Electronics workshops often have to add a few through-hole parts to boards that already carry surface-mount parts. Hand soldering is slow and uneven, and a full wave would remelt what is already there. These workshops need a floor-standing selective soldering machine with two solder pots. An operator loads it by hand. The machine then fluxes, preheats and solders only the chosen joints, from below, and keeps the board warm while it solders. One large board or two equal smaller ones must be finished in one cycle, without an operator setting the pots by hand.

The maker is a small machine builder with a sheet-metal and machining shop. It has no moulds or press tools and will make none for this product.

| Need | Target or limit |
|---|---|
| Volume | 60 a year |
| Boards | one of 460 x 510 mm, or two of 460 x 250 mm |
| Reach | all joints 10 mm or more from a board's edge; on a single board, by either pot |
| Load carried | 5 kg |
| Parts on the board | 70 mm above, 30 mm below |
| Two joints soldered at once | from 180 mm apart |
| Board travel | at least 350 mm/s |
| Solder | lead-free, bath at 320 °C |
| Loading height | 800 to 1050 mm |
| Floor space, screens in working position | 2.2 x 2.2 m |
| Height | 2.1 m |
| Mass, filled | 750 kg, movable on a level floor |
| Supply | 400 V three-phase, 63 A IEC 60309 socket, 21 kW at most |
| Site services | compressed air at 5 bar, nitrogen, 150 mm exhaust duct |
| Safety | ISO 13855, ISO 13857, IEC 60204-1 |

## Design

**What has to move, and how far**

Fluxing, heating and soldering happen in different places, so either the board or the tools must travel. The hard cases are a 510 mm board reached by both pots, a 5 kg load on an open-ended carrier, and a hand in the loading opening while the board moves at full speed.

| Choice | Taken | Rejected, and why |
|---|---|---|
| What travels | Board in X and Y; pots rise, and the front one slides to set the spacing | Moving pots: two filled pots with lifts are about 79 kg, against 47 kg for beam, carrier and load. A stop at 12 m/s² would tilt the solder surface by 51° |
| Row of pots | One behind the other | Side by side: the 510 side of the boards lies across, so a carrier 597 wide with its clamps travels 650 to solder and sweeps 1247 mm of the width. In a row it is 547 + 440 = 987, which leaves room for flux jets beside the pots |
| Solder pump | Electromagnetic, under the bath | Impeller driven from above: a raised pot cover is 63 mm under the board, and parts take 30 of that |
| Beam | Closed box | 15 mm plate: about 3.4 mm sag at the carrier's nose from twist alone |
| Loading guard | Open slot with light curtain | A hand-moved door adds two movements to every cycle |

**Travel from the stations**

The nozzles stand at x = -80, the flux jets at +85.5 and the lower preheater at +295. Joints up to 220 mm either side of the board's middle therefore need X from -300 to +306; the axis gives ±335. In Y, the front nozzle needs -101 for the rearmost joint and the rear nozzle +550 for the foremost. The range is -110 to +595, the upper end being for the preheater.

Each nozzle sits 42 mm off its pot's centre, and the two face each other. That brings them to 160 mm apart although the pots' centres are 244 apart. The front lift slides 110 mm, so the spacing opens to 270. Two boards, one behind the other, need 260.

**A carrier open at the front**

Two 640 x 95 x 10 mm walls reach forward from a saddle, so the fixture slides in from the front with no cross member in its way. With about 10 kg on each wall, 365 mm out, a slotted section (I = 552,000 mm⁴) bends about 0.09 mm at the nose. Two pins 40 mm apart take the 36 Nm at each root: 0.9 kN per pin.

The beam is a 104 x 140 x 8 mm tube. The carrier twists it with 20 kg x 9.81 x 0.442 m = 87 Nm, which adds about 0.05 mm at the nose. The X rails are only 87 mm apart, so block play grows between seven and eight times at the nose. The guide order must name their preload, and their play and give must be added to this sag.

The fixture has lips for the boards, sprung clips and a sliding divider, which comes out for a 510 mm board. Coned pins enter a hole on the left and a slot on the right. At 100 K rise the frame grows 472 x 23e-6 x 100 = 1.1 mm between them; the slot allows 1.5. Six lamps ride above the board to keep it warm, and six more stand in the fixed preheater.

The fixture slides straight in over a sill at 902 mm, which leaves 939 - 902 = 37 mm under the board and 121 mm over it. An opening 25 mm higher would leave only 12 mm below, and parts of 30 mm would catch on the sill.

**Force at each axis**

Rated force is 0.85 x 2π x torque / lead. Moving masses are estimates.

| Axis | Drive | Needed | Rated |
|---|---|---|---|
| Y | 750 W, 20 mm lead | 47 kg x 12 m/s² = 564 N | 638 N |
| X | 400 W, 10 mm lead | 20 kg x 12 = 240 N | 678 N |
| Lifts | 400 W, 5 mm lead, brake | 29 kg x 9.81 = 284 N | 1356 N |
| Spacing | 200 W, 5 mm lead | friction and slow starts | 684 N |

Turning the screws takes extra torque in a hard stop, from the motors' threefold peak. At 400 mm/s the X screw turns at 2400 rpm. Its limit, with a 13 mm root over 781 mm, is 15.1e7 x 13 / 781² = 3200 rpm.

One Y screw, beside the left rail, drives the beam. With the carrier far right, a hard stop racks the beam with 352 Nm. Blocks 110 mm apart on both rails carry that as 1.6 kN each. Spring pins keep the beam square on its feet.

**Hot solder**

The vessel and pump duct are titanium, which lead-free solder hardly attacks. Solder is driven down a 3 mm annulus round an iron core, then up through the core, a crossover, the riser and the nozzle. Two screws free the core, crossover and riser for cleaning. Nitrogen leaves through a porous ring and a shroud round the nozzle.

A raised nozzle stops 3 mm under the board; parked, it is 56 below. A tray under both pots holds 317 x 580 x 21.5 mm = 3.95 L. The 23 kg of solder is about 3.3 L.

**A hand in the opening**

Curtain 8 ms, relay 10 ms and driven stop 33 ms make 51 ms. At 2000 mm/s that asks for 102 mm. The carrier's nose works no nearer than 116 mm to the beams. The drives' reaction to the stop signal is still to be added, and may take 6 ms at most. Doors and panes have coded switches but no locks. Relay and stop alone ask for 1600 x 0.043 = 69 mm at a door, and the beam comes within 53 mm of the rear doors' outer face. These need locks, unless their opening time makes up the rest. Rear vent slots are 6 mm wide because the beam comes close behind them.

The brake in a lift's motor acts through a belt. If that broke, the pot would sink to its lower buffer, even onto a hand behind an open door. Each lift screw therefore has a spring-applied brake of its own on its upper bearing block, set whenever a guard opens. It holds 0.5 Nm; the load asks for 284 N x 0.005 m / 2π = 0.23 Nm.

**Pieces for sixty machines a year**

| Pieces | Material | Process and what it asks |
|---|---|---|
| Frame | S235 tube, mostly 50 x 50 x 3 | Sawn, welded; Y rail seats milled afterwards, so weld distortion drops out |
| Skins, doors | DC01, 2 and 1.5 mm | Laser, brake; open corners, pressed-in nuts |
| X beam | 6063-T6 tube | Rail seats and rail threads cut in one clamping |
| Carrier walls, fixture, lifts, bearing blocks | 6061-T6 | Milled from plate, from two sides where possible |
| Vessels | Titanium grade 2 | Laser-cut, rolled, welded under argon |
| Pump cores; nozzles | Cast iron; S235, tinned | Turned |
| Pot jackets, heater pans, drip tray | Stainless 304 | Laser, brake; tray ends seal-welded |
| Fascia | Acrylic | Laser |

Rails, screws, servos, brakes, cylinders, lamps, flux valves, pump stators, cameras and controls are bought, except for one output board.

**Cables, assembly, service**

Drag chains of 75 mm radius serve the beam and carrier; their thickest cable is 10 mm. Loops serve the lifts. The electrical bay is a closed box wired on the bench and slid in from the rear.

The order is frame, process plate with spacing slide, deck, electrical bay, lifts, pots, deck units, beam, carrier, front panel, skins, glazed hood, doors, console head. Six doors open the sides and rear. Each pot unplugs and has two threaded lifting holes.

**Check against the brief**

| Target | Verdict |
|---|---|
| Boards and reach | Met; the nozzle clears the fixture's lips from 8.5 mm inside the edge |
| 5 kg | Not shown: walls and beam sag 0.14 mm, but the blocks' share must be worked out; sag to be measured |
| 70 mm above | Met: 77 under the heater's front skirt, with a 1.6 mm board |
| 30 mm below | Met: 34 at worst in travel with tools lowered, over the Y blocks; 37 at loading, over the sill |
| Joints 180 mm apart | Met front to back: 160 to 270. Not met side by side; the buyer must say if that will do |
| 350 mm/s | Met: 400 |
| Bath at 320 °C | To be tested; 1.6 kW per pot. First work out whether the pump's class H stator, 2 mm from the duct, stays under 180 °C |
| Loading height | Met: 936 mm |
| Floor space | Met: 1.93 x 1.99 m, with console and mains cable |
| Height | Met: 1894 mm, at the upper screen |
| 750 kg | Met by estimate: 620 + 23 kg solder; casters carry 250 kg each |
| 21 kW | To be tested: about 20.3 kW if lifts and board travel alternate (heaters and pumps 18.8, X and Y 1.15, controls and screens 0.3), before motor losses and the pumps' trace heaters; these must fit in the 0.7 kW left, or lamps be held back |
| Services | Met at the connections: 63 A plug, air and nitrogen inlets, socket for the 150 duct. Only about 0.5 m of mains cable lies outside the cabinet, so its length must be set for the site |
| Safety | Curtain distance not shown without the drives' reaction time; rear doors too near the beam unless locked or slow to open; stopping time, lift brakes, guards and earthing to be tested |

Weak spots:
- Raised flux jets stand 24 mm under the board, so they must drop to pass deeper parts. A 30 mm part must also stand 24 mm from a soldered joint to clear the shroud; whether the buyer's boards allow this is still to be asked.
- At the end of Y the board stops 9.5 mm short of the preheater's middle. The heat at its front edge must be worked out.
- The X beam's threads are held within 0.2 mm, which leaves 0.3 for the bought rail's holes. The rail order states this.
- Pots have no drain. One must be added, or a safe way to empty them laid down.

design.py (build123d, millimetres) builds the pieces and their assembly, and ends with product, the parts list, where each made piece names the folder of its shop programs. Part 1 of 7:

FILE: design.py
"""The board rides on a carrier that moves in X and Y. Two solder pots stand one behind the other, each on its own
lift, and the front one slides (U) to set the nozzle spacing. The front face is y = 0."""

import functools
import math
from collections import defaultdict, namedtuple
from contextlib import contextmanager

from build123d import *


# ---------------------------------------------------------------- cabinet
WIDTH, DEPTH, HEIGHT = 1402, 1660, 1521
SIDE = WIDTH / 2
SKIN, CORNER_R = 2, 35
UNDERSIDE, PLINTH_TOP = 130, 160
RIDGE_Y, SLOPE = 760, 16
RISE = math.tan(math.radians(SLOPE))
BROW = HEIGHT - RIDGE_Y * RISE
EAVES = BROW - SKIN / math.cos(math.radians(SLOPE))
JAMB_FRONT, JAMB_REAR = 130, 1560
MID_Y = (JAMB_FRONT + JAMB_REAR) / 2
REAR_JAMB = 600
FLANGE = 76  # return flanges of the skins
OPENING_W, OPENING_H, OPENING_Z, OPENING_R = 965, 160, 982, 22  # the sill clears 30 mm parts under a board
FASCIA_W, FASCIA_H, FASCIA_Z, FASCIA_R, FASCIA_T = 1220, 110, 830, 20, 3
BAR_W, BAR_H = 625, 23
CONTROL_X, STOP_Z, BUTTON_Z = 605, 1187, (1118, 1046, 969)
LEGEND_W, LEGEND_H, LEGEND_Z = 31, 9, (1236, 1099, 1025, 948)
VENT_ROWS, VENT_COUNT, VENT_Z, VENT_STEP = 6, 18, 266, 20
VENT_PITCH, VENT_SLOT, VENT_W, VENT_SPAN = 70.5, 38, 5, 56
REAR_VENT_W = 6  # ISO 13857: the beam comes close behind these slots
PANE_W, PANE_FROM, PANE_TO, PANE_T, PANE_LAP, STOP_LIP = 661, 45, 745, 5, 40, 14
TRACK_W, TRACK_H, TRACK_BAR_T, TRACK_DEPTH, TRACK_SLOT, TRACK_FLOORS = 25, 16, 5, 10, 5.5, (-7, -14.5)
TRACK_SCREW_SLOT = 8  # overall length of the slots for a track's outer screws
PANE_END, PANE_BUFFER_T, PANE_STOP_H = 667, 3, 25
HANDLE_X, HANDLE_AT, HANDLE_SPAN, HANDLE_H, HANDLE_D, HANDLE_R, HANDLE_FOOT_D, HANDLE_FOOT_H = 632, 415, 128, 38, 8, 12, 14, 8
RIDGE_TUBE, RIDGE_TUBE_Y = 40, 795
WORK_LIGHT_X, WORK_LIGHT_L = 160, 860
BEACON_AT, PLUG_AT = (607, 1585), (-415, 1500)
GLAND_AT, EXHAUST_AT, EXHAUST_D = (-50, 1400), (0, 1250), 150
MAIN_SWITCH_AT, MAIN_SWITCH_L, MAIN_SWITCH_HOLES = (-260, 1400), 80, (48, 48)
DOOR_T, DOOR_DEPTH, DOOR_GAP, DOOR_SWING, CONSOLE_DOOR_SWING = 1.5, 22, 4, 118, 106
PIVOT_IN, PIVOT_OFF = 12, 20  # door pivot from the outer face and from the jamb
LATCH_OFF, LATCH_Z, LATCH_W, LATCH_H = 95, 478, 40, 22
CURTAIN_X, CURTAIN_L, CURTAIN_Y = 515, 220, 12  # the last: its beams, behind the skin
SWITCH_W, SWITCH_H, SWITCH_SEAT, SWITCH_HOLES, SWITCH_GAP = 24, 10, 4.5, 60, 6
SWITCH_OFF, REAR_SWITCH_Z, ACTUATOR = 8, -30, (20, 16, 30)  # from the top rail's middle and from the frame's top

# ---------------------------------------------------------------- frame
TUBE, TUBE_WALL, TUBE_R = 50, 3, 5
POST_X, FRAME_TOP, DECK_Z = 643, 1228, 460
INNER_X = POST_X - TUBE / 2
POST_Y = (JAMB_FRONT + TUBE / 2, JAMB_REAR - TUBE / 2)
SILL_Z = UNDERSIDE + TUBE
DOOR_WASHER_T, DOOR_PLAY = 3, 4  # the gap over a door takes up the welded frame's tolerance
PIVOT_D, PIVOT_L, PIVOT_SHOULDER, STRIKE_H = 6, 12, 6, 58
DOOR_H = FRAME_TOP - SILL_Z - SKIN - DOOR_WASHER_T - DOOR_PLAY
DOOR_Z = SILL_Z + SKIN + DOOR_WASHER_T + DOOR_H / 2
PANEL_SCREW_Z = (264.5, 524.5, 1124.5)
RAIL_SCREW_Y, RAIL_SCREW_X = (-400, 0, 400), (-500, 500)
ROOF_SCREW_Y, SILL_SCREW_X = (-500, -150, 150, 500), (-560, 560)
FLOOR_RAIL_Y, DECK_RAIL_Y, PANEL_RAIL_Y = (725, 1300), (POST_Y[0], 725, 1005), 1390
FOOT_X, FOOT_Y, FOOT_D, CORNER_T = 630, 65, 78, 20
CASTER_IN, CASTER_BACK, CASTER_HOLES = 65, 180, 60
PLINTH_BACK, PLINTH_SCREW = 100, (-45, 20)  # the screw from the foot's stem
Y_TUBE, Y_TUBE_WALL, Y_TUBE_Z, Y_TUBE_END = 80, 4, 823, 1627
Y_RAIL_X = INNER_X - Y_TUBE / 2
PAD_W, PAD_T, PAD_SHOULDER, BELLOWS_FROM = 40, 12, 3.5, 540
Y_RAIL_Z = Y_TUBE_Z + Y_TUBE / 2 + PAD_T
BED_W, BED_FROM, BED_TO = 110, 527, 1467
DECK_W, DECK_T = 1070, 6
DECK_TOP = DECK_Z + DECK_T
PLATE = 15  # every plate that sits on rail blocks or carries rails
TABLE_X, TABLE_Y, TABLE_SCREW_X = (-66, 228), (JAMB_FRONT, 1030), (-56, 219)

# ---------------------------------------------------------------- rails and screw drives
Guide = namedtuple("Guide", "w h hole sink sink_depth screw block_w block_l block_h gap pattern thread")
GUIDE_15 = Guide(15, 15, 4.5, 7.5, 5.3, 4, 34, 61, 28, 4.3, (26, 26), 5)  # ISO 12090 size 15
GUIDE_20 = Guide(20, 17.5, 6, 9.5, 8.5, 5, 44, 78, 30, 4.6, (32, 36), 6)  # ISO 12090 size 20
RAIL_PITCH = 60
Y_RAIL, X_RAIL, U_RAIL, Z_RAIL = 940, 1000, 340, 220
BLOCK_SEAT, FOOT_SEAT = 3, 6  # counterbores that leave the screws 1 short of the ends of the blocks' threads

Size = namedtuple("Size", "d height journal seat pair end tail tail_seat tail_w nut flange flats circle bolt half ears reach "
                          "frame pilot motor_circle shaft shaft_l motor_ears coupling")
# DIN 69051 form B nuts; 7001 and 7002 pairs; 6000 and 6002 tail bearings; 60 and 80 servo flanges
SMALL = Size(16, 35, 12, 28, 16, 10, 10, 26, 8, 28, 48, 40, 38, 5, 22, 31, 78, 60, 50, 70, 14, 30, 38.5, 32)
LARGE = Size(20, 45, 15, 32, 18, 12, 15, 32, 9, 36, 58, 44, 47, 6, 28, 37, 82, 80, 70, 90, 19, 35, 48.5, 40)
FIXED_T, TAIL_T, CAP_T, BUFFER_T, MOTOR_PLATE_T, EAR_H = 21, 20, 4, 10, 12, 25
BRAKE_D, BRAKE_H, BRAKE_BORE, BRAKE_HUB, BRAKE_SEAT = 56, 22, 8, 19, 5  # on a lift's tail block; the hub's upper end, and the counterbore
NUT_FLANGE_T, BRACKET_T, MOTOR_FLANGE_T = 10, 30, 8
NIP, SENSOR_GAP = 0.2, 2  # how far the pair stands out of its block, and a limit's air gap
THREAD_END, SCREW_END, SHAFT_TIP, FLAT = -30, -52, -56, 0.5  # along the screw from its shoulder
COUPLING_FROM, COUPLING_L, COUPLING_SCREWS = -72, 40, (-42, -64)
KEYS, KEY_AT, KEY_L = {10: (3, 1.8), 14: (5, 3)}, 4, 14  # DIN 6885 by shaft: width, and depth in the shaft; from the pulley's end
PULLEY_D, PULLEY_L, PULLEY_SCREW, BELT_W, BELT_SPAN = 37, 19, 15.5, 9, 90  # HTD 5M, 24 teeth, belt 300
NUT_START = CAP_T + BUFFER_T
BRACKET_MID = NUT_FLANGE_T + BRACKET_T / 2

# The controller works from low to high. A limit switch trips so far beyond, and the buffer stands further out by more than
# the way to stop: 10 ms and 12 m/s2 take 11 from 400 mm/s, and 1.4 from 100.
Travel = namedtuple("Travel", "size lead nut_l low high trip buffer")
Y_AXIS = Travel(LARGE, 20, 57, -110, 595, 3, 15)
X_AXIS = Travel(SMALL, 10, 57, -335, 335, 3, 15)
U_AXIS = Travel(SMALL, 5, 50, -110, 0, 1, 3)
Z_AXIS = Travel(SMALL, 5, 50, -2, 53, 1, 2.5)  # on its upper buffer the nozzle is still under the board

# ---------------------------------------------------------------- beam and carrier
# ISO 13855: curtain 8 ms, relay 10 ms and a driven stop of 33 ms ask for 102 mm at 2000 mm/s. The nose works no nearer than
# 116 to the curtain's beams, and is 101 from them on the buffer.
NOSE_Y, CARRIER_Z = 240, 932
WALL_L, WALL_H, WALL_T, WALL_X, NOSE_CUT = 640, 95, 10, 243.5, 40
SLOT_W, SLOT_H, SLOT_Z, SLOT_FIRST, SLOT_PITCH, SLOT_COUNT = 18, 58, 49, 65, 45, 11
EYE_FIRST, EYE_Z, TIE_SLOTS = 100, 10, ((76, 8), (76, 15), (308, 12), (445, 12), (575, 8), (575, 15))
LEDGE_W, LEDGE_T, LEDGE_IN = 26, 4, 14
LEDGE_SCREWS = (30, 168, 347, 472, 605)
WALL_SCREW_Z, WALL_PIN_Z = (14, 49, 84), (29, 69)
PROBE_AT, PROBE_OUT, PROBE_SCREW_Z, CLAMP_AT, CLAMP_HOLES, CLAMP_H, CLAMP_LIFT = 172, 11, 34, 245, (26, 26), 60, 8
CLAMP_HOLE_Z, CLAMP_OUT = 41, 10
BOARD_W, BOARD_L, BOARD_T, BOARD_EDGE = 460, 250, 1.6, 3.5
FIXTURE_Y, FIXTURE_H, FIXTURE_SIDE, FIXTURE_BAR, DIVIDER_W, FIXTURE_LIP = 5, 15, 11, 15, 9, 3
SIDE_H, SIDE_NOSE, LEAD_IN, BAR_SCREW_Z = 22, 35, (5, 30), 8.5
DIVIDER_TRAVEL, DIVIDER_SEAT, PILOT_D, PILOT_L = 202, (8, 4.2), 5, 5  # each way; the slot for its screws' heads; the locating pins' tips
CLIP_GAP, CLIP_H, CLIP_POST_D, CLIP_POST_L = 0.8, 8.2, 5, 30
BAY_W, BAY_L = BOARD_W + 1, BOARD_L + 1
FIXTURE_L = 2 * (FIXTURE_BAR + BAY_L) + DIVIDER_W
CLIP_X, DIVIDER_CLIP_X = (-150, 150), (-170, -130, 130, 170)
HEATER_T, HOOD_L, HOOD_Y, HOOD_Z, HOOD_RIM, HOOD_SKIRT = 1.5, 570, 300, 128, 28, 42
HOOD_TABS, HOOD_TAB_Z, HOOD_EYES, HOOD_EYE_PITCH, HOOD_SLOTS, HOOD_SLOT_PITCH = (-240, 272), 85, 17, 29, 24, 22
LID_L, LID_W, LID_H, LID_Y, PAN_LID_Y = 280, 140, 30, -100, -30
CUTOUT, CUTOUT_SCREWS, STUD_H = (44, 30, 22), ((-15, 0), (15, 0)), 12
CUTOUT_Y, EYE_Y, LID_EYE_Z = 60, -20, 14  # under a terminal lid
LAMP_COUNT, LAMP_L, LAMP_PITCH = 6, 500, 84
TOP_LAMP_Y = FIXTURE_Y + FIXTURE_L / 2 - HOOD_Y  # over the middle of the boards
BEAM_L, BEAM_W, BEAM_H, BEAM_WALL = 1220, 104, 140, 8
RAIL_SEAT, RAIL_SEAT_W, BEAM_SEAT, BEAM_SEAT_X = 2, 20, 0.5, 442  # milled seats for the X rails and for the feet
BEAM_Y = NOSE_Y + WALL_L + GUIDE_15.block_h + BEAM_W / 2 - RAIL_SEAT
BEAM_FOOT_Z = Y_RAIL_Z + GUIDE_20.block_h
BEAM_Z = BEAM_FOOT_Z + PLATE + BEAM_H / 2 - BEAM_SEAT
X_RAIL_Z, X_BLOCK_X = (-32, 55), (-118, 118)
RAIL_THREAD_ZONE = 0.2  # position tolerance of the beam's threads for the X rails
BEAM_BOLT_X, BEAM_BOLT_Y = (490, 535), (-36, 36)
Y_BLOCK_Y, Y_NUT_Y, Y_RAIL_Y = (-158, -48), -168, 1098  # the first two from the beam's middle
FOOT_NOSE = 30  # ahead of the front block's middle: the beam's feet end behind the rear board
COVER_X, COVER_H, COVER_SCREW_X, COVER_SCREW_Z = (-430, 440), 75, (-380, 0, 380), 50
CHAIN_W, CHAIN_H, CHAIN_R, CHAIN_SLACK, Y_CHAIN_X = 50, 20, 75, 60, -395
CHAIN_DROP, HANGER_L = 25, 86  # the Y chain hangs so far under the beam, clear of the parts under a board
CHAIN_TAB, CHAIN_SCREWS, X_CHAIN_END = 25, ((-15, 15), (15, 15)), 40  # the screws from the chain's fixed end
CHAIN_END_HOLE = (CHAIN_W / 2 + 11, -CHAIN_TAB / 2)  # from the chain's moving end
MAST_HOLES = ((-45, 0), (45, 0))
MAST_Z = 154  # on the saddle

# ---------------------------------------------------------------- lifts, pots and fluxers
POT_X, NOZZLE_Y, SPACING, NOZZLE_OFF = -80, 660, 160, 42
POT_Y = (NOZZLE_Y + SPACING + NOZZLE_OFF, NOZZLE_Y - NOZZLE_OFF)
LIFT_Z = DECK_Z + PLATE + GUIDE_15.block_h + PLATE  # top of the lift base, the datum of a lift
U_RAIL_X, U_BLOCK_Y, U_SCREW_X, U_RAIL_Y = (50, 275), (-65, 65), 92, 565
BASE_X, BASE_Y = (25, 300), (-100, 135)
COLUMN_X, COLUMN_Y, COLUMN_H, COLUMN_SCREW_Y = 158, (-70, 135), 242, (-25, 40, 120)
COLUMN_MID = COLUMN_X + PLATE / 2
Z_RAIL_Y, Z_RAIL_Z, Z_BLOCK_Z, Z_SCREW_Z = (-45, 45), 122, (52, 122), 63
SLIDE_X = COLUMN_X - GUIDE_15.block_h - PLATE
SLIDE_W, SLIDE_Z, SLIDE_SCREW_Y = 130, (20, 157), (-40, 0, 40)
GUSSET_T, GUSSET_L, GUSSET_SCREWS, GUSSET_TOP_SCREW = 10, 95, (35, 70), 75
STAY_Y, STAY_L, STAY_H, STAY_FOOT_SCREW, STAY_BACK_SCREW = -63, 70, 170, 52, 155
CRADLE_T, CRADLE_AF, CRADLE_PINS, CRADLE_SCREWS = 12, 230, ((0, -88), (0, 88)), ((-88, 0), (88, 0))
JACKET_AF, JACKET_T, POT_H, POT_FLOOR_T, POT_TOP_T, PILLAR_R = 216, 1.5, 125, 6, 4, 108
GUARD_W, GUARD_H, HEATER_LEAD_Z, LEAD_HOLE = 116, 128, 48, 16
PUMP_LEAD_AT, SOCKET_SCREWS, SOCKET_L, POT_PLUG_L = (-46, 46), (-26, 26), 20, 62
BATH_PROBE_AT, BATH_PROBE_Z, BATH_PROBE_H, LIFTING_R = (-45, -25), 50, 18, 107
VESSEL_D, VESSEL_WALL, VESSEL_Z, VESSEL_FLOOR_T, RIM_D, RIM_T, RIM_SCREW_R = 156, 3, 25, 5, 190, 4, 87
DUCT_D, DUCT_BORE, DUCT_END, CORE_D, CORE_END = 40, 36, -122, 30, -108
STATOR_D, STATOR_BORE, STATOR_H, STATOR_HOLES = 100, 44, 110, (56, 56)
CROSS_W, CROSS_H, CROSS_LIFT, CROSS_BORE_Z, CROSS_SCREWS = 44, 42, 10, 27, ((-15, 34), (15, 34))
NOZZLE_FLATS, RISER_FLATS = (15, 11), (17, 8)  # for spanners: across, and how long
POT_COVER_D, POT_COVER_T, COLLAR_D, COLLAR_H, COLLAR_BORE, COLLAR_SCREW_R = 196, 7, 80, 24, 44, 35.5
SHROUD_BASE, SHROUD_TOP, SHROUD_H, NOZZLE_D, NOZZLE_BORE, NOZZLE_TIP = 50, 38, 24, 10, 6, 196
GAS_Z, RISER_TOP, COVER_EYE = 13, 168, 48
COVER_Z = POT_H + RIM_T
COLLAR_Z = COVER_Z + POT_COVER_T
LATCH_ANGLES, LATCH_SCREW_Z, KEEPER_T, KEEPER_SCREWS = (135, -45), (32, 44), 8, ((86, -7), (86, 7))
CATCH_ANGLE, CATCH_R, CATCH_H, CATCH_SCREWS = 215, 47, 19, (-12, 12)
FLUX_PLATE_T, FLUX_SCREW_Y, FLUX_BODY, FLUX_TABLE_Z, FLUX_LIFT = 10, (8, 24), (33, 64, 58), 69, 30
FLUX_HOLES, FLUX_COVER_Z, FLUX_PORTS = ((0, -22), (0, 22)), (18, 42), ((-18, 30), (18, 30))
CAMERA, CAMERA_HOLES = 29, ((-8, 0), (8, 0))
SCAN_Y, SCAN_Z, SCAN_SCREWS = -122, 268, ((-60, 216), (-60, 230))  # on the rear lift

# ---------------------------------------------------------------- on the deck
PREHEAT_AT, PREHEAT_W, PREHEAT_L, PREHEAT_H = (295, 1120, 845), 480, 520, 45
STAND_T, STAND_W, STAND_FOOT, STAND_SCREWS = 3, 160, 45, (-42, 42)
PREHEAT_STANDS = ((421, 920), (253, 1320))
GRILLE_SCREW_X, GRILLE_SCREW_Z, GRILLE_PITCH, GLASS_PEGS = (-124, 124), 33, (76, 92), ((0, -244), (0, 244))
LIVE_AT, LIVE_Z, LIVE_TILT = ((-335, NOZZLE_Y + SPACING), (-335, NOZZLE_Y + U_AXIS.low / 2)), 846, 20  # each looks at a raised nozzle's tip
TROUGH_Y, TROUGH_SCREWS = (740, 1240), (820, 1160)
TANK_AT, TANK_D, TANK_PITCH, RACK_W, RACK_H = (-310, 272), 100, 120, 130, 60
RACK_SCREWS = ((-150, -82), (150, -82), (-150, 82), (150, 82))
DRIP_AT, DRIP_W, DRIP_L, DRIP_Z, DRIP_H = (-130, 692), 320, 580, 61, 23
DRIP_LEG, DRIP_FOOT, DRIP_SCREWS = 215, 35, ((-130, 22), (20, 22))
GAS_AT, GAS_L, GAS_H, GAS_SCREWS = (450, 430), 500, 280, (-150, 150)
REGULATOR_AT, FLUX_REGULATOR_AT, METER_AT = ((-140, 190), (-65, 190)), (-215, 190), ((0, 170), (50, 170))
MANIFOLD_AT, SELECTOR_AT, RELIEF_AT = (125, 150), ((230, 200), (195, 200)), (-215, 100)
POT_GROMMETS, LIFT_GROMMETS = ((-330, 930), (-330, 505)), ((300, 900), (300, 660))
Y_GROMMET, CHAIN_GROMMET, HEATER_GROMMET, GROMMET_D = (-375, 440), (Y_CHAIN_X, 1290), (295, 1262), 50
GROMMET_AT = (*POT_GROMMETS, *LIFT_GROMMETS, Y_GROMMET, CHAIN_GROMMET, HEATER_GROMMET)
INLET_X, INLET_Z, INLET_BACK = (530, 558), 143, 60  # air and nitrogen

# ---------------------------------------------------------------- electrical bay: a closed box, upright behind the rear doors
# Places on its plate are seen from the rear: across from the middle, and up from the floor.
BAY_X, BAY_Z, BAY_T, BAY_DEPTH, BAY_LIP, BAY_SHEET = 520, (200, 772), 6, 198, 22, 1.5
PANEL_Y = PANEL_RAIL_Y + TUBE / 2 + BAY_T
BAY_SCREW_IN, SHELF_SCREW_X, BAY_WALL_SCREWS, PLATE_SCREW_X = 13, (-450, 0, 450), (-220, 0, 220), (-470, 470)
BAY_GROMMET_X, BAY_GROMMET_Y = 465, (280, 342)
DRIVE_X, INVERTER_X, DRIVE_Y, DRIVE_HOLES = (-404, -342, -280, -218, -156), (-75, 10), 655, 170
PC_AT, PC_HOLES, PC_H, PC_SOCKET_Y = (-230, 303), (296, 160), 80, 85  # on the plate's other face
DUCT_Y, DIN_Y, DIN_L, DIN_SCREWS = (378, 534), (288, 456), 860, (-400, 0, 400)
DUCT_W, DUCT_H = 40, 60
DIN_SIZES = {"Main breaker": (72, 86, 78, 4), "Branch breaker": (54, 86, 78, 3), "Control breaker": (36, 86, 78, 2), "Contactor": (55, 90, 112, 3),
             "Safety relay": (45, 100, 120, 6), "Power supply": (63, 124, 120, 4), "Terminal strip": (240, 80, 52, 30),
             "Motion controller": (160, 100, 84, 16), "Temperature controller": (90, 100, 84, 8), "Heater relay": (45, 100, 124, 2),
             "Lamp relay": (54, 100, 124, 4)}  # width, length, height, ways
FILTER_AT, FILTER_HOLES = (300, 700), 200
PCB_AT, PCB_W, PCB_L, PCB_T, PCB_HOLES, PCB_LIFT = (160, 610), 160, 80, 1.6, (150, 70), 10
PCB_CHANNELS, PCB_PITCH, PCB_ROW, PCB_INLETS = 12, 12, 32, (-55, 20)  # its terminals
EARTH_AT = (465, 500)
DOOR_STUD_Y, DOOR_STUD_Z = {"Side door": 75, "Rear door": 25}, 370  # from the door's pivot and from the floor
CEILING, UNDER_Y = 388, 1290  # the level at which leads run under the deck, and where they fan out
FAN_AT, FAN, FAN_HOLES = (-170, 115), 120, (105, 105)  # from the middle of a wall and from the plate

# ---------------------------------------------------------------- console
POLE_AT, POLE_D, POLE_Z, LUG_H, LUG_W, LUG_SCREWS = (740, 92), 25, (978, 1222), 22, 40, (-11, 11)
ARM_Z, ARM_W, ARM_H, ARM_L, ARM_ANGLE, BOSS_D, END_BOSS_D = 1045, 30, 55, 256, -11, 44, 36
COLLAR_T, SEAT_L, HEAD_ANGLE, PIN_D, WASHER_T, THICK_WASHER_T, POLE_PLAY = 20, 56, -10, 20, 2, 6, 0.06
POST_W, POST_D, POST_H, POST_FOOT_T = 70, 30, 718, 8
TRAY_W, TRAY_L, TRAY_H, TRAY_AT = 480, 190, 18, (-16, -135)
KEYBOARD_AT, MOUSE_AT = (-82, -20), (165, -20)
MONITOR_W, LOWER_H, UPPER_H, LOWER_Z, UPPER_Z, MONITOR_D = 492, 298, 276, 1407, 1756, 45
VESA, VESA_T = (100, 100), 3  # VESA MIS-D 100
HOSE_Z, HOSE_D, LOOP_Y = 1252, 36, -30
ARM_SWING, HEAD_SWING = (-10, 100), (-5, 194)
SWING_R, SWING_PIN, SWING_PIN_L, SWING_PIN_IN, SWING_GROOVE, CROSS_PIN_L = 17, 5, 20, 14, (5.6, 5), 35  # the arm's stop pin and its groove

# ---------------------------------------------------------------- materials and finishes
STEEL, SHEET, STAINLESS, TITANIUM = "mild steel S235", "steel DC01", "stainless steel 304", "titanium grade 2"
STRONG_STEEL, ALU, ALU_TUBE, ALU_SHEET = "structural steel S355", "aluminium 6061-T6", "aluminium 6063-T6", "aluminium 5052-H32"
GREY, DARK, CREAM, WHITE = "#b0b0b5 paint", "#6f7074 paint", "#d8d7cd paint", "#e2e2df paint"
BLACK, ANODISED, BRIGHT, ZINC = "#18181a plastic", "aluminium", "stainless steel", "zinc steel"

PITCH = {3: 0.5, 4: 0.7, 5: 0.8, 6: 1, 8: 1.25, 10: 1.5, 12: 1.75, 16: 2, 20: 2.5}
CLEAR = {3: 3.4, 4: 4.5, 5: 5.5, 6: 6.6, 8: 9}  # ISO 273 medium
CAP_HEAD = {3: 5.5, 4: 7, 5: 8.5, 6: 10, 8: 13}  # ISO 4762
BUTTON_HEAD = {3: (5.7, 1.65), 4: (7.6, 2.2), 5: (9.5, 2.75), 6: (10.5, 3.3)}  # ISO 7380
SUNK_HEAD = 2.24  # ISO 10642, times the thread
HEX_KEY = {3: 2, 4: 2.5, 5: 3, 6: 4, 8: 5, 12: 6}
CLINCH, CLINCH_SHANK = {3: (4.2, 6.3, 1.5), 4: (5.4, 7.9, 2), 5: (6.4, 8.7, 2), 6: (8.7, 11, 4)}, 0.9  # self-clinching nuts: hole, body, height
RIVET_NUT = {4: (6, 10), 6: (9, 12)}  # blind rivet nuts with a small countersunk head: hole, length as set
PIN, PIN_L = 6, 20  # ISO 8752


# ================================================================ features
WAYS = {"+X": (1, 0, 0), "-X": (-1, 0, 0), "+Y": (0, 1, 0), "-Y": (0, -1, 0), "+Z": (0, 0, 1), "-Z": (0, 0, -1)}
CUT = Mode.SUBTRACT
PIECES, THREADS, HOLES, PROFILES = {}, [], [], []


def piece(**facts):
    """Enters a piece in the parts list under its function's name, with its threads, its table of holes and its turned profile."""
    def enter(build):
        name = build.__name__[5:].replace("_", " ").capitalize()
        PIECES[name] = facts if "bought" in facts else {"folder": build.__name__[5:], **facts}

        @functools.cache
        @functools.wraps(build)
        def make():
            for table in (THREADS, HOLES, PROFILES):
                table.clear()
            shape = build()
            make.holes, make.profile = list(HOLES), PROFILES[0] if PROFILES else None
            if THREADS:
                PIECES[name]["threads"] = list(THREADS)
            return shape
        make.facts = PIECES[name]
        return make
    return enter


def made(material, finish, **more):
    return piece(material=material, finish=finish, **more)


def bought(what, finish, grams=None, **more):
    return piece(bought=what, finish=finish, **({"grams": grams} if grams else {}), **more)


def grid(us, vs):
    return [(u, v) for u in us for v in vs]


def row(count, pitch, middle=0):
    return [middle + (k - (count - 1) / 2) * pitch for k in range(count)]


def shifted(points, by):
    return [(u + by[0], v + by[1]) for u, v in points]


def corners(pattern, *middles):
    return [(u + du, v + dv) for u, v in middles or [(0, 0)] for du, dv in grid(row(2, pattern[0]), row(2, pattern[1]))]


def polar(radius, *angles):
    return [(radius * math.cos(math.radians(a)), radius * math.sin(math.radians(a))) for a in angles]


def on(side, level, points=((0, 0),)):
    """Places on the face that looks to side, z pointing out of it. Points are (y, z), (x, z) or (x, y)."""
    k = "XYZ".index(side[1])
    return [Location(Plane((*p[:k], level, *p[k:]), x_dir=(0, 1, 0) if k == 0 else (1, 0, 0), z_dir=WAYS[side])) for p in points]


@contextmanager
def extruded(axis, start, end, mode=Mode.ADD):
    """A sketch across the axis, extruded from start to end."""
    plane = {"X": Plane.YZ.offset(start), "Y": Plane.XZ.offset(-start), "Z": Plane.XY.offset(start)}[axis]
    with BuildSketch(plane) as sketch:
        yield sketch
    extrude(sketch.sketch, amount=abs(end - start), dir=Vector(WAYS["+" + axis]) * math.copysign(1, end - start), mode=mode)


def outline(*points, mode=Mode.ADD):
    """A polygon; a third number rounds that corner."""
    face = Face(Wire.make_polygon([p[:2] for p in points]))
    for u, v, *radius in points:
        if radius:
            face = face.fillet_2d(radius[0], [face.vertices().sort_by_distance((u, v, 0))[0]])
    add(face if face.normal_at().Z > 0 else -face, mode=mode)


def patch(us, vs, radius=0, mode=Mode.ADD):
    outline(*[(u, v, radius) if radius else (u, v) for u, v in ((us[0], vs[0]), (us[1], vs[0]), (us[1], vs[1]), (us[0], vs[1]))], mode=mode)


def block(xs, ys, zs, radius=0, mode=Mode.ADD):
    """A block between limits; a single number is a width about zero."""
    xs, ys, zs = [s if isinstance(s, tuple) else (-s / 2, s / 2) for s in (xs, ys, zs)]
    with extruded("Z", *zs, mode=mode):
        patch(xs, ys, radius)


def turned(*profile, mode=Mode.ADD):
    """A revolve about Z of (diameter, z) corners."""
    with BuildSketch(Plane.XZ) as section:
        outline(*[(d / 2, *rest) for d, *rest in profile])
    revolve(section.sketch, Axis.Z, mode=mode)
    PROFILES.append(profile)


def ring(outer, inner, start, end):
    turned((inner, start), (outer, start), (outer, end), (inner, end))


def boss(d, spots, height):
    with Locations(*spots):
        Cylinder(d / 2, height, align=(Align.CENTER, Align.CENTER, Align.MIN))


def hollow(d, spots, depth):
    with Locations(*spots):
        Cylinder(d / 2, depth, align=(Align.CENTER, Align.CENTER, Align.MAX), mode=CUT)


def mouth(d, outer, spots):
    with Locations(*spots):
        Cone(d / 2, outer / 2, (outer - d) / 2, align=(Align.CENTER, Align.CENTER, Align.MAX), mode=CUT)


def drilled(d, spots, depth, **words):
    hollow(d, spots, depth)
    HOLES.extend({"spot": spot, "d": d, "depth": depth, **words} for spot in spots)


def reamed(d, spots, depth, lead_in=0, groove=None):
    """H7 seats. groove: its diameter, how deep its far side lies, and its width."""
    drilled(d, spots, depth, fit=True, lead_in=lead_in, groove=groove)
    if groove:
        hollow(groove[0], [spot * Pos(0, 0, groove[2] - groove[1]) for spot in spots], groove[2])
    if lead_in:
        mouth(d, d + 2 * lead_in, spots)


def thread(d, spots, depth, pitch=None, male=False):
    for spot in spots:
        ends = [[round(v, 3) for v in (spot * Pos(0, 0, z)).position] for z in (0, -depth)]
        THREADS.append({"male": male, "d": d, "pitch": pitch or PITCH[d], "from": ends[0], "to": ends[1]})


def tapped(d, spots, depth, pitch=None, blind=False):
    """Tapped holes; blind ones are drilled three pitches deeper."""
    pitch = pitch or PITCH[d]
    if blind:
        hollow(d - pitch, spots, depth + 3 * pitch)
    drilled(d, spots, depth, pitch=pitch, blind=blind)
    thread(d, spots, depth, pitch)


def cleared(d, spots, depth, counterbore=0, sunk=False):
    """Clearance holes for screws of that thread."""
    seat = (CAP_HEAD[d] + 1.5, counterbore) if counterbore else None
    drilled(CLEAR[d], spots, depth, seat=seat, sink=sunk * SUNK_HEAD * d)
    if seat:
        hollow(seat[0], spots, counterbore)
    if sunk:
        mouth(d, SUNK_HEAD * d, spots)


def clinch_holes(d, spots, depth):
    drilled(CLINCH[d][0], spots, depth)


def rivet_holes(d, spots):
    hole = RIVET_NUT[d][0]
    drilled(hole, spots, TUBE_WALL, sink=hole + 1)
    mouth(hole, hole + 1, spots)


def folded(axis, start, end, t, *path):
    """Bent sheet that lies to the left of the path. The inside radius is t, or a third number at that corner."""
    points = [Vector(p[:2]) for p in path]
    lefts = [Vector(0, 0, 1).cross(b - a).normalized() for a, b in zip(points, points[1:])]
    near, far = [path[0]], [tuple(points[0] + lefts[0] * t)[:2]]
    for corner, point, a, b in zip(path[1:], points[1:], lefts, lefts[1:]):
        inside = corner[2] if len(corner) > 2 else t
        radii = (inside + t, inside) if a.cross(b).Z > 0 else (inside, inside + t)
        near.append((*corner[:2], radii[0]))
        far.append((*tuple(point + (a + b) * (t / (1 + a.dot(b))))[:2], radii[1]))
    with extruded(axis, start, end):
        outline(*near, path[-1], tuple(points[-1] + lefts[-1] * t)[:2], *far[::-1])


def pan(width, length, height, t):
    """A four-sided pan standing on z = 0, its corners left open."""
    x, y, bend = width / 2, length / 2, 2 * t + 0.5
    folded("Y", bend - y, y - bend, t, (-x, height), (-x, 0), (x, 0), (x, height))
    folded("X", bend - x, x - bend, t, (-y, height), (-y, 0), (y, 0), (y, height))


def tube(axis, start, end, w, h, wall, radius):
    with extruded(axis, start, end):
        RectangleRounded(w, h, radius)
        patch((wall - w / 2, w / 2 - wall), (wall - h / 2, h / 2 - wall), max(radius - wall, 0), CUT)


def octagon(across):
    RegularPolygon(across / 2, 8, major_radius=False, rotation=22.5)


def hexagon(across, start, end, mode=Mode.ADD):
    with extruded("Z", start, end, mode):
        RegularPolygon(across / 2, 6, major_radius=False)


def rail_holes(length, middle=0):
    return row(length // RAIL_PITCH + 1, RAIL_PITCH, middle)


# ================================================================ layout of the screw drives
def ends(axis):
    """Where the nut meets its buffers."""
    return axis.low - axis.buffer, axis.high + axis.buffer


def stroke(axis):
    return axis.high - axis.low + 2 * axis.buffer


def tail_at(axis):
    """Where the tail block stands, along the screw from its shoulder."""
    return NUT_START + stroke(axis) + axis.nut_l + BUFFER_T


def nut_at(axis):
    return NUT_START - ends(axis)[0]


def drive_frame(axis, bracket, along, up):
    """A drive's frame from the middle of its nut bracket: z along the screw, x away from the mounting face."""
    return Location(Plane(Vector(bracket) - Vector(WAYS[along]) * (nut_at(axis) + BRACKET_MID), x_dir=WAYS[up], z_dir=WAYS[along]))


def motor_frame(axis):
    """The motor's flange face: in line with the screw, or beside it and turned over for the belt."""
    if axis is Z_AXIS:
        return Pos(0, BELT_SPAN, SCREW_END + 2 + axis.size.shaft_l) * Rot(180, 0, 0)
    return Pos(0, 0, SHAFT_TIP - axis.size.shaft_l)


def ear_spots(axis, lift=0):
    """The screws that hold the fixed block, the tail block and the motor plate."""
    s = axis.size
    blocks = on("+X", lift - s.height, grid((-s.ears, s.ears), (-(FIXED_T + NIP) / 2, tail_at(axis) + TAIL_T / 2)))
    return blocks, [motor_frame(axis) * spot for spot in on("+X", lift - s.height, grid((-s.motor_ears, s.motor_ears), [MOTOR_PLATE_T / 2]))]


def sensor_spots(axis):
    """Near limit, home and far limit: each switches as an edge of the nut bracket passes its middle."""
    edge = nut_at(axis) + NUT_FLANGE_T
    near, far = edge + axis.low - axis.trip, edge + BRACKET_T + axis.high + axis.trip
    return on("+X", -axis.size.height, grid([axis.size.half + SENSOR_GAP + 8], (near, near + 16, far)))


def drive_seats(axis, frame, depth):
    """The tapped holes of one drive in the piece that carries it."""
    blocks, motor = ear_spots(axis)
    tapped(6, [frame * spot for spot in blocks + motor], depth)
    tapped(3, [frame * spot for spot in sensor_spots(axis)], depth)


def bracket_holes(size):
    return row(2, 2 * size.half - 16)


Y_SCREW_X = -INNER_X + Y_TUBE + PAD_T + LARGE.height
X_SCREW_Z = BEAM_H / 2 + SMALL.height
Y_DRIVE = drive_frame(Y_AXIS, (Y_SCREW_X, BEAM_Y + Y_NUT_Y, Y_TUBE_Z), "+Y", "+X")
X_DRIVE = drive_frame(X_AXIS, (0, 0, X_SCREW_Z), "-X", "+Z")  # on the beam
U_DRIVE = drive_frame(U_AXIS, (POT_X + U_SCREW_X, POT_Y[1], DECK_Z - SMALL.height), "+Y", "-Z")
Z_DRIVE = Pos(COLUMN_X + PLATE + SMALL.height, 0, Z_SCREW_Z)  # on a lift
Z_NUT_Z = Z_SCREW_Z + nut_at(Z_AXIS) + BRACKET_MID


# ================================================================ frame: welded, then powder coated
RAIL_L = POST_Y[1] - POST_Y[0] - TUBE
SWITCH_SCREWS = grid([0], row(2, SWITCH_HOLES))


@made(STEEL, GREY)
def make_post():
    with BuildPart() as p:
        tube("Z", 0, FRAME_TOP - UNDERSIDE, TUBE, TUBE, TUBE_WALL, TUBE_R)
        screws = [(0, z - UNDERSIDE) for z in PANEL_SCREW_Z]
        cleared(5, on("-Y", -TUBE / 2, screws), TUBE_WALL)
        drilled(11, on("+Y", TUBE / 2, screws), TUBE_WALL)  # lets in the screw and its key
    return p.part


@made(STEEL, GREY)
def make_side_rail():
    with BuildPart() as p:
        tube("Y", -RAIL_L / 2, RAIL_L / 2, TUBE, TUBE, TUBE_WALL, TUBE_R)
        rivet_holes(6, on("+Z", TUBE / 2, grid([0], RAIL_SCREW_Y)))
    return p.part


@made(STEEL, GREY)
def make_top_rail():
    with BuildPart() as p:
        tube("Y", -RAIL_L / 2, RAIL_L / 2, TUBE, TUBE, TUBE_WALL, TUBE_R)
        cleared(6, on("+Z", TUBE / 2, grid([0], ROOF_SCREW_Y)), TUBE_WALL)
        drilled(11, on("-Z", -TUBE / 2, grid([0], ROOF_SCREW_Y)), TUBE_WALL)  # lets in the screw and its driver
        rivet_holes(4, on("-Z", -TUBE / 2, shifted(SWITCH_SCREWS, (SWITCH_OFF, 0))))
    return p.part


@made(STEEL, GREY)
def make_cross_rail():
    with BuildPart() as p:
        tube("X", -INNER_X, INNER_X, TUBE, TUBE, TUBE_WALL, TUBE_R)
        rivet_holes(6, on("+Z", TUBE / 2, grid(RAIL_SCREW_X + SILL_SCREW_X, [0])))
    return p.part


@made(STEEL, GREY)
def make_panel_rail():
    with BuildPart() as p:
        tube("X", -INNER_X, INNER_X, TUBE, TUBE, TUBE_WALL, TUBE_R)
        rivet_holes(6, on("+Z", TUBE / 2, grid(RAIL_SCREW_X, [0])) + on("+Y", TUBE / 2, grid(PLATE_SCREW_X, [0])))
    return p.part


@made(STEEL, GREY)
def make_deck_rail():
    with BuildPart() as p:
        tube("X", -INNER_X, INNER_X, TUBE, TUBE, TUBE_WALL, TUBE_R)
        rivet_holes(6, on("+Z", TUBE / 2, grid(RAIL_SCREW_X + TABLE_SCREW_X, [0])))
    return p.part


@made(STEEL, GREY)
def make_beam_prop():
    height = Y_TUBE_Z - Y_TUBE / 2 - DECK_Z
    with BuildPart() as p:
        tube("Z", 0, height, TUBE, TUBE, TUBE_WALL, TUBE_R)
        drilled(5, on("+Y", TUBE / 2, [(0, height / 2)]), TUBE_WALL)  # vent
    return p.part


@made(STEEL, GREY)
def make_y_beam():
    with BuildPart() as p:
        tube("Y", 0, Y_TUBE_END - JAMB_FRONT, Y_TUBE, Y_TUBE, Y_TUBE_WALL, 6)
    return p.part


@made(STEEL, GREY)
def make_rail_pad():
    """Its seat and the shoulder that the rail is pushed against are milled in the welded frame, and stay bare."""
    with BuildPart() as p:
        block(PAD_W, Y_RAIL, (-PAD_T, 0))
        block((GUIDE_20.w / 2, PAD_W / 2), Y_RAIL, (0, PAD_SHOULDER))
        tapped(GUIDE_20.screw, on("+Z", 0, grid([0], rail_holes(Y_RAIL))), PAD_T)
    return p.part


BED_AT = Pos(Y_SCREW_X - LARGE.height, BED_FROM, Y_TUBE_Z)


@made(STEEL, GREY)
def make_screw_bed():
    with BuildPart() as p:
        block((-PAD_T, 0), (0, BED_TO - BED_FROM), BED_W)
        drive_seats(Y_AXIS, BED_AT.inverse() * Y_DRIVE, PAD_T)
    return p.part


FLOOR_SCREWS = grid(SILL_SCREW_X, (POST_Y[0], *FLOOR_RAIL_Y))


@made(SHEET, ZINC)
def make_floor_sheet():
    """Shuts the cabinet from below, as far as the foot of the electrical plate"""
    x, notch, foot, rear = SILL_SCREW_X[1] + 18, BAY_X + 5, FLOOR_RAIL_Y[1] - TUBE / 2 - 2, FLOOR_RAIL_Y[1] + 20
    with BuildPart() as p:
        with extruded("Z", 0, BAY_SHEET):
            outline((-x, JAMB_FRONT + 5, 5), (x, JAMB_FRONT + 5, 5), (x, rear, 5), (notch, rear, 5), (notch, foot, 3), (-notch, foot, 3), (-notch, rear, 5), (-x, rear, 5))
        cleared(6, on("+Z", BAY_SHEET, FLOOR_SCREWS), BAY_SHEET)
    return p.part


CASTER_SCREWS = corners((CASTER_HOLES, CASTER_HOLES), (-CASTER_IN, CASTER_BACK))


@made(STEEL, GREY)
def make_corner_plate():
    with BuildPart() as p:
        with extruded("Z", -CORNER_T / 2, CORNER_T / 2):
            outline((-65, -30, 3), (65, -30, 3), (65, 30, 3), (45, 42, 10), (45, 240, 3), (-120, 240, 10), (-120, 110, 10), (-65, 110, 10))
        tapped(20, on("+Z", CORNER_T / 2), CORNER_T)
        tapped(8, on("+Z", CORNER_T / 2, CASTER_SCREWS), CORNER_T)
        tapped(6, on("+Z", CORNER_T / 2, [PLINTH_SCREW]), CORNER_T)
    return p.part


@bought("levelling foot M20 x 110, stainless pad 78, 15 kN", "chrome", 620)
def make_foot():
    with BuildPart() as p:
        turned((0, 0), (FOOT_D, 0), (FOOT_D, 7), (26, 24), (16, 26), (16, 44), (20, 46), (20, 150), (18, 151), (0, 151))
        thread(20, on("+Z", 151), 105, male=True)
    return p.part


@bought("swivel caster 75, nylon wheel, 250 kg", BLACK, 850)
def make_caster():
    with BuildPart() as p:
        block(80, 80, (-4, 0), 8)
        boss(54, on("-Z", -4), 14)
        for side in (-1, 1):
            with extruded("X", side * 19, side * 22):
                outline((-16, -14), (16, -14), (30, -68, 6), (12, -78, 6))
        boss(10, on("+X", -22, [(18, -64.5)]), 44)
        with extruded("X", -17, 17), Locations((18, -64.5)):
            Circle(37.5)
        cleared(8, on("+Z", 0, corners((CASTER_HOLES, CASTER_HOLES))), 4)
    return p.part


# ================================================================ skins
VENT_SLOTS = [(x + (VENT_SPAN - VENT_SLOT) / 2 * (-1) ** k, VENT_Z + k * VENT_STEP) for k in range(VENT_ROWS) for x in row(VENT_COUNT, VENT_PITCH)]
VENT_DOTS = [(x - (VENT_SPAN - VENT_W) / 2 * (-1) ** k, VENT_Z + k * VENT_STEP) for k in range(VENT_ROWS) for x in row(VENT_COUNT, VENT_PITCH)]
LUG_Z = (POLE_Z[0] + LUG_H / 2, POLE_Z[1] - LUG_H / 2)
LUG_HOLES = grid([POLE_AT[1] + y for y in LUG_SCREWS], LUG_Z)


@made(SHEET, GREY)
def make_front_panel():
    knee = JAMB_FRONT - 5
    with BuildLine() as plan:
        FilletPolyline((FLANGE - SIDE, JAMB_FRONT), (-SIDE, JAMB_FRONT), (-SIDE, 0), (SIDE, 0), (SIDE, JAMB_FRONT), (SIDE - FLANGE, JAMB_FRONT),
                       radius=[2 * SKIN, CORNER_R, CORNER_R, 2 * SKIN])
    with BuildPart() as profile, extruded("X", -WIDTH, WIDTH):
        low, high = PLINTH_TOP + 5, EAVES + knee * RISE - 5
        outline((-CORNER_R, 2 * PLINTH_TOP - UNDERSIDE), (CORNER_R, UNDERSIDE), (knee, UNDERSIDE), (knee, low), (2 * JAMB_FRONT, low),
                (2 * JAMB_FRONT, high), (knee, high), (knee, high + 5), (-CORNER_R, EAVES - CORNER_R * RISE))
    skin = Shell([f for e in plan.edges() for f in (Face.extrude(e, (0, 0, HEIGHT)) & profile.part).faces()])
    inward = skin.faces().sort_by(Axis.Y)[0].normal_at().Y
    with BuildPart() as p:
        add(Solid.thicken(skin, SKIN * inward))
        with extruded("Y", 0, SKIN, CUT):
            with Locations((0, OPENING_Z)):
                RectangleRounded(OPENING_W, OPENING_H, OPENING_R)
            with Locations((0, FASCIA_Z)):
                SlotOverall(BAR_W - 6, BAR_H - 6)
            with Locations(*VENT_SLOTS):
                SlotOverall(VENT_SLOT, VENT_W)
            with Locations(*VENT_DOTS):
                Circle(VENT_W / 2)
        block(2 * SIDE - 40, (knee - 5, 2 * JAMB_FRONT), (FRAME_TOP + 50, HEIGHT), mode=CUT)  # the flanges end under the panes
        drilled(22.5, on("-Y", 0, grid((-CONTROL_X, CONTROL_X), [STOP_Z])), SKIN)  # IEC 60947-5-1, 22 mm
        drilled(19.5, on("-Y", 0, grid((-CONTROL_X, CONTROL_X), BUTTON_Z)), SKIN)
        cleared(6, on("+X", SIDE, LUG_HOLES), SKIN)
        drilled(HOSE_D, on("+X", SIDE, [(POLE_AT[1], HOSE_Z)]), SKIN)
        clinch_holes(5, on("+Y", JAMB_FRONT, grid((-POST_X, POST_X), PANEL_SCREW_Z)), SKIN)
    return p.part


PLINTH_SCREWS = grid(row(2, 2 * (FOOT_X + PLINTH_SCREW[0])), [FOOT_Y + PLINTH_SCREW[1]])


@made(SHEET, DARK)
def make_plinth():
    """Lies on the front corner plates and leans out to the lower edge of the front panel."""
    lip, heel = (SKIN + 0.5, PLINTH_TOP - UNDERSIDE - 1), (CORNER_R + SKIN, 0)
    face = Plane((0, *lip), x_dir=(1, 0, 0), z_dir=(0, lip[1], heel[0] - lip[0]))
    with BuildPart() as p:
        folded("X", 4 - SIDE, SIDE - 4, SKIN, lip, heel, (PLINTH_BACK, 0))
        with BuildSketch(face) as ends:
            for s in (-1, 1):
                outline((s * (SIDE - CORNER_R), 0), (s * (SIDE - 18), 9), (s * (SIDE - 7), 23), (s * (SIDE - 4), 34), (s * SIDE, 34), (s * SIDE, 0))
        extrude(ends.sketch, amount=SKIN, mode=CUT)
        drilled(22, on("+Z", SKIN, grid((-FOOT_X, FOOT_X), [FOOT_Y])), SKIN)
        cleared(6, on("+Z", SKIN, PLINTH_SCREWS), SKIN)
    return p.part


@made("acrylic", "#0b0b0c plastic")
def make_fascia():
    with BuildPart() as p, extruded("Y", -FASCIA_T, 0):
        RectangleRounded(FASCIA_W, FASCIA_H, FASCIA_R)
        SlotOverall(BAR_W + 0.4, BAR_H + 0.4, mode=CUT)
    return p.part

@made("acrylic", "#f4f4ff plastic")
def make_diffuser():
    with BuildPart() as p, extruded("Y", -FASCIA_T, 0):
        SlotOverall(BAR_W, BAR_H)
    return p.part


@made("acrylic", "#0b0b0c plastic")
def make_legend_plate():
    with BuildPart() as p, extruded("Y", -1, 0):
        SlotOverall(LEGEND_W, LEGEND_H)
    return p.part


@bought("RGB LED status bar 24 V 8 W, self-adhesive channel", ANODISED, 180)
def make_status_light():
    with BuildPart() as p:
        block(BAR_W + 20, (0, 12), BAR_H + 10)
        block(BAR_W, (0, 6), BAR_H - 6, mode=CUT)
    return p.part


@made(STEEL, GREY)
def make_console_doubler():
    with BuildPart() as p:
        with extruded("X", -5, 0):
            RectangleRounded(56, POLE_Z[1] - POLE_Z[0] + 10, 4)
        cleared(6, on("+X", 0, grid(LUG_SCREWS, row(2, LUG_Z[1] - LUG_Z[0]))), 5)
    return p.part


CURTAIN_HOLES = grid([22], row(2, CURTAIN_L - 30))


@made(SHEET, GREY)
def make_curtain_bracket():
    with BuildPart() as p:
        folded("Z", -CURTAIN_L / 2, CURTAIN_L / 2, SKIN, (0, 36), (0, 0), (24, 0))
        clinch_holes(4, on("-X", 0, CURTAIN_HOLES), SKIN)
    return p.part


@bought("safety light curtain, type 4, 160 mm field, 14 mm resolution, 8 ms, 24 V, sender or receiver", "#f0b400 paint", 300)
def make_light_curtain():
    with BuildPart() as p:
        block((-26, 0), (CURTAIN_Y - 10, CURTAIN_Y + 10), CURTAIN_L - 50, 3)
        block((-3, 0), (12, 32), CURTAIN_L - 10)
        cleared(4, on("-X", -3, CURTAIN_HOLES), 3)
    return p.part


@bought("emergency stop guard, 22 mm", "#f5cf1a plastic", 35)
def make_stop_guard():
    with BuildPart() as p:
        turned((22.5, 0), (82, 0), (82, 42, 4), (70, 42), (64, 3), (22.5, 3))
        for side in (-1, 1):
            block((side * 36, side * 50), 100, (0, 50), mode=CUT)
        with extruded("X", -50, 50, CUT):
            patch((-20, 20), (18, 60), 6)
    return p.part


@bought("emergency stop, 22 mm, mushroom 42, turn to release, 2 NC 24 V 3 A", "#dc3a3a plastic", 70)
def make_stop_button():
    with BuildPart() as p:
        turned((0, -45), (20, -45), (20, -16), (22, -16), (22, 0), (30, 0), (30, 18), (42, 20), (42, 32, 4), (0, 34))
        thread(22, on("+Z", 0), 16, 1, male=True)
    return p.part


@bought("push button, stainless, 19 mm, ring lit, 1 NO 24 V 2 A", "chrome", 25)
def make_push_button():
    with BuildPart() as p:
        turned((0, -32), (17, -32), (17, -14), (19, -14), (19, 0), (24, 0), (24, 1), (20, 3), (16, 3), (16, 2), (14, 2), (14, 3), (0, 3))
        thread(19, on("+Z", 0), 14, 1, male=True)
    return p.part


def panel_nut(d, across, height, pitch):
    with BuildPart() as p:
        hexagon(across, 0, height)
        tapped(d, on("+Z", height), height, pitch)
    return p.part


@bought("panel nut M22 x 1", BLACK, 4)
def make_stop_nut():
    return panel_nut(22, 27, 6, 1)


@bought("panel nut M19 x 1", BRIGHT, 4)
def make_button_nut():
    return panel_nut(19, 22, 4, 1)


@bought("gland lock nut M32 x 1.5", BLACK, 8)
def make_gland_nut():
    return panel_nut(32, 41, 7, 1.5)


@bought("panel nut M14 x 1", "brass", 4)
def make_inlet_nut():
    return panel_nut(14, 17, 4, 1)


@bought("bulkhead push-in fitting for 8 mm tube, M14 x 1", "brass", 18)
def make_gas_inlet():
    with BuildPart() as p:
        hexagon(17, 0, 8)
        boss(14, on("-Z", 0), 18)
        thread(14, on("+Z", 0), 18, 1, male=True)
        drilled(8, on("+Z", 8), 26)
    return p.part


def clinch_nut(d):
    hole, body, height = CLINCH[d]
    with BuildPart() as p:
        turned((d, -CLINCH_SHANK), (hole, -CLINCH_SHANK), (hole, 0), (body, 0), (body, height), (d, height))
    return p.part


@bought("CLINCH M3", BRIGHT)
def make_m3_clinch_nut():
    return clinch_nut(3)


@bought("CLINCH M4", ZINC)
def make_m4_clinch_nut():
    return clinch_nut(4)


@bought("CLINCH M5", ZINC)
def make_m5_clinch_nut():
    return clinch_nut(5)


@bought("CLINCH M6", ZINC)
def make_m6_clinch_nut():
    return clinch_nut(6)


def rivet_nut(d):
    """As set in a tube's wall, with the bulge behind it."""
    hole, length = RIVET_NUT[d]
    with BuildPart() as p:
        turned((d + 0.6, 0), (hole + 1, 0), (hole, -0.5), (hole, -TUBE_WALL), (hole + 2.5, -TUBE_WALL), (hole + 2.5, -TUBE_WALL - 1.5), (hole, -TUBE_WALL - 1.5),
               (hole, -length), (d, -length), (d, -5), (d + 0.6, -5))
        thread(d, on("+Z", -5), length - 5)
    return p.part


@bought("blind rivet nut M4, knurled, small countersunk head", ZINC, material=STEEL, set=True)
def make_m4_rivet_nut():
    return rivet_nut(4)


@bought("blind rivet nut M6, knurled, small countersunk head", ZINC, material=STEEL, set=True)
def make_m6_rivet_nut():
    return rivet_nut(6)


@bought("flanged weld stud M5 x 12 for an earth lead, with ring lug and nut", BRIGHT, material=STAINLESS)
def make_weld_stud():
    with BuildPart() as p:
        turned((0, 0), (14, 0), (14, 1.5), (10, 1.5), (10, 3), (5, 3), (5, STUD_H), (0, STUD_H))
        hexagon(8, 3, 7)
    return p.part


@bought("ISO4035 M20", ZINC)
def make_foot_nut():
    return panel_nut(20, 30, 10, 2.5)


@bought("ISO4032 M12", ZINC)
def make_beacon_nut():
    return panel_nut(12, 18, 10.8, 1.75)


@bought("cable gland M32 x 1.5 for cable 18 to 25", BLACK, 40)
def make_mains_gland():
    with BuildPart() as p:
        hexagon(40, 0, 7)
        turned((0, -12), (32, -12), (32, 0), (36, 0), (36, 14, 5), (0, 14))
        thread(32, on("+Z", 0), 12, 1.5, male=True)
        drilled(22, on("+Z", 14), 26)
    return p.part


def grommet(hole, sheet):
    with BuildPart() as p:
        turned((hole - 6, -sheet - 3), (hole + 3, -sheet - 3), (hole + 3, -sheet), (hole, -sheet), (hole, 0), (hole + 8, 0), (hole + 8, 3), (hole - 6, 3))
    return p.part


@bought("open grommet for a 36 hole in 2 mm sheet", "black rubber", material="rubber EPDM")
def make_hose_grommet():
    return grommet(HOSE_D, SKIN)


@bought("open grommet for a 16 hole in 2 mm sheet", "black rubber", material="rubber EPDM")
def make_tube_grommet():
    return grommet(LEAD_HOLE, SKIN)


@bought("open grommet for a 50 hole in 6 mm plate", "black rubber", material="rubber EPDM")
def make_deck_grommet():
    return grommet(GROMMET_D, DECK_T)


@bought("silicone grommet for a 16 hole in 1.5 mm sheet, 250 C", "#b5442c rubber", material="silicone")
def make_pot_grommet():
    return grommet(LEAD_HOLE, JACKET_T)


@bought("steatite lead bush, flanged, for a 16 hole", "#eeeae0 paint", 4)
def make_lead_bush():
    with BuildPart() as p:
        turned((11, -6), (LEAD_HOLE - 0.3, -6), (LEAD_HOLE - 0.3, 0), (20, 0), (20, 2), (13, 2), (11, 1))
    return p.part


SIDE_PIVOTS = row(2, JAMB_REAR - JAMB_FRONT - 2 * PIVOT_OFF)
REAR_PIVOTS = row(2, 2 * (REAR_JAMB - PIVOT_OFF))
BAY_HALF = (JAMB_REAR - JAMB_FRONT) / 2 - 0.5


@made(SHEET, GREY)
def make_side_sill():
    with BuildPart() as p:
        folded("Y", -BAY_HALF, BAY_HALF, SKIN, (0, -TUBE), (0, SKIN), (-FLANGE, SKIN))
        for end in (-1, 1):
            block((-FLANGE - 10, POST_X + TUBE / 2 + 2 - SIDE), (end * (RAIL_L / 2 - 5), end * (BAY_HALF + 10)), (0, SKIN), 3, CUT)
        cleared(6, on("+Z", SKIN, grid([POST_X - SIDE], RAIL_SCREW_Y)), SKIN)
        drilled(PIVOT_D + 0.3, on("+Z", SKIN, grid([-PIVOT_IN], SIDE_PIVOTS)), SKIN)
    return p.part


@made(SHEET, GREY)
def make_rear_sill():
    with BuildPart() as p:
        folded("X", 0.5 - REAR_JAMB, REAR_JAMB - 0.5, SKIN, (0, -TUBE), (0, SKIN), (POST_Y[1] - 18 - DEPTH, SKIN))
        cleared(6, on("+Z", SKIN, grid(SILL_SCREW_X, [POST_Y[1] - DEPTH])), SKIN)
        drilled(PIVOT_D + 0.3, on("+Z", SKIN, grid(REAR_PIVOTS, [-PIVOT_IN])), SKIN)
        drilled(LEAD_HOLE, on("+Z", SKIN, grid(INLET_X, [-INLET_BACK])), SKIN)
        drilled(14.5, on("+Y", 0, grid(INLET_X, [INLET_Z - SILL_Z])), SKIN)
    return p.part


@made(SHEET, GREY)
def make_door_strike():
    """Stands on a sill, behind a door's lower magnet."""
    with BuildPart() as p:
        folded("Y", -LATCH_W / 2 - 5, LATCH_W / 2 + 5, SKIN, (-20, 0), (0, 0), (0, STRIKE_H))
    return p.part


CORNER_H = HEIGHT - SKIN - UNDERSIDE
CORNER_Z = UNDERSIDE + CORNER_H / 2


@made(SHEET, GREY)
def make_rear_corner():
    front, inner = JAMB_REAR - DEPTH, REAR_JAMB - SIDE
    heights = sorted({way * (z - CORNER_Z) for z in PANEL_SCREW_Z for way in (-1, 1)})
    with BuildPart() as p:
        folded("Z", -CORNER_H / 2, CORNER_H / 2, SKIN, (-FLANGE, front), (0, front), (0, 0, CORNER_R - SKIN), (inner, 0), (inner, -DOOR_DEPTH))
        clinch_holes(5, on("-Y", front, grid([POST_X - SIDE], heights)), SKIN)
    return p.part


def gable_nuts(hand):
    """By thread: for the hood's screws, and for the doors' upper pins."""
    return {6: on("-Z", 0, grid([hand * (POST_X - SIDE)], ROOF_SCREW_Y)), 5: on("-Z", 0, grid([-hand * PIVOT_IN], SIDE_PIVOTS))}


def gable(hand):
    """The wall over a pair of side doors; hand is 1 on the right, -1 on the left."""
    top, eaves = HEIGHT - SKIN - FRAME_TOP, EAVES + (MID_Y - BAY_HALF) * RISE - FRAME_TOP
    ridge = (top - eaves) / RISE - BAY_HALF
    with BuildPart() as p:
        folded("Y", -BAY_HALF, BAY_HALF, SKIN, *[(-hand * FLANGE, 0), (0, 0), (0, top)][::hand])
        with extruded("X", -SKIN, SKIN, CUT):
            outline((-BAY_HALF, eaves), (ridge, top), (-BAY_HALF, top))
        for d, holes in gable_nuts(hand).items():
            clinch_holes(d, holes, SKIN)
    return p.part


@made(SHEET, GREY)
def make_right_gable():
    return gable(1)


@made(SHEET, GREY)
def make_left_gable():
    return gable(-1)


DOOR_STOP = SIDE - POST_X - TUBE / 2  # how far behind the skin the doors' magnets find steel
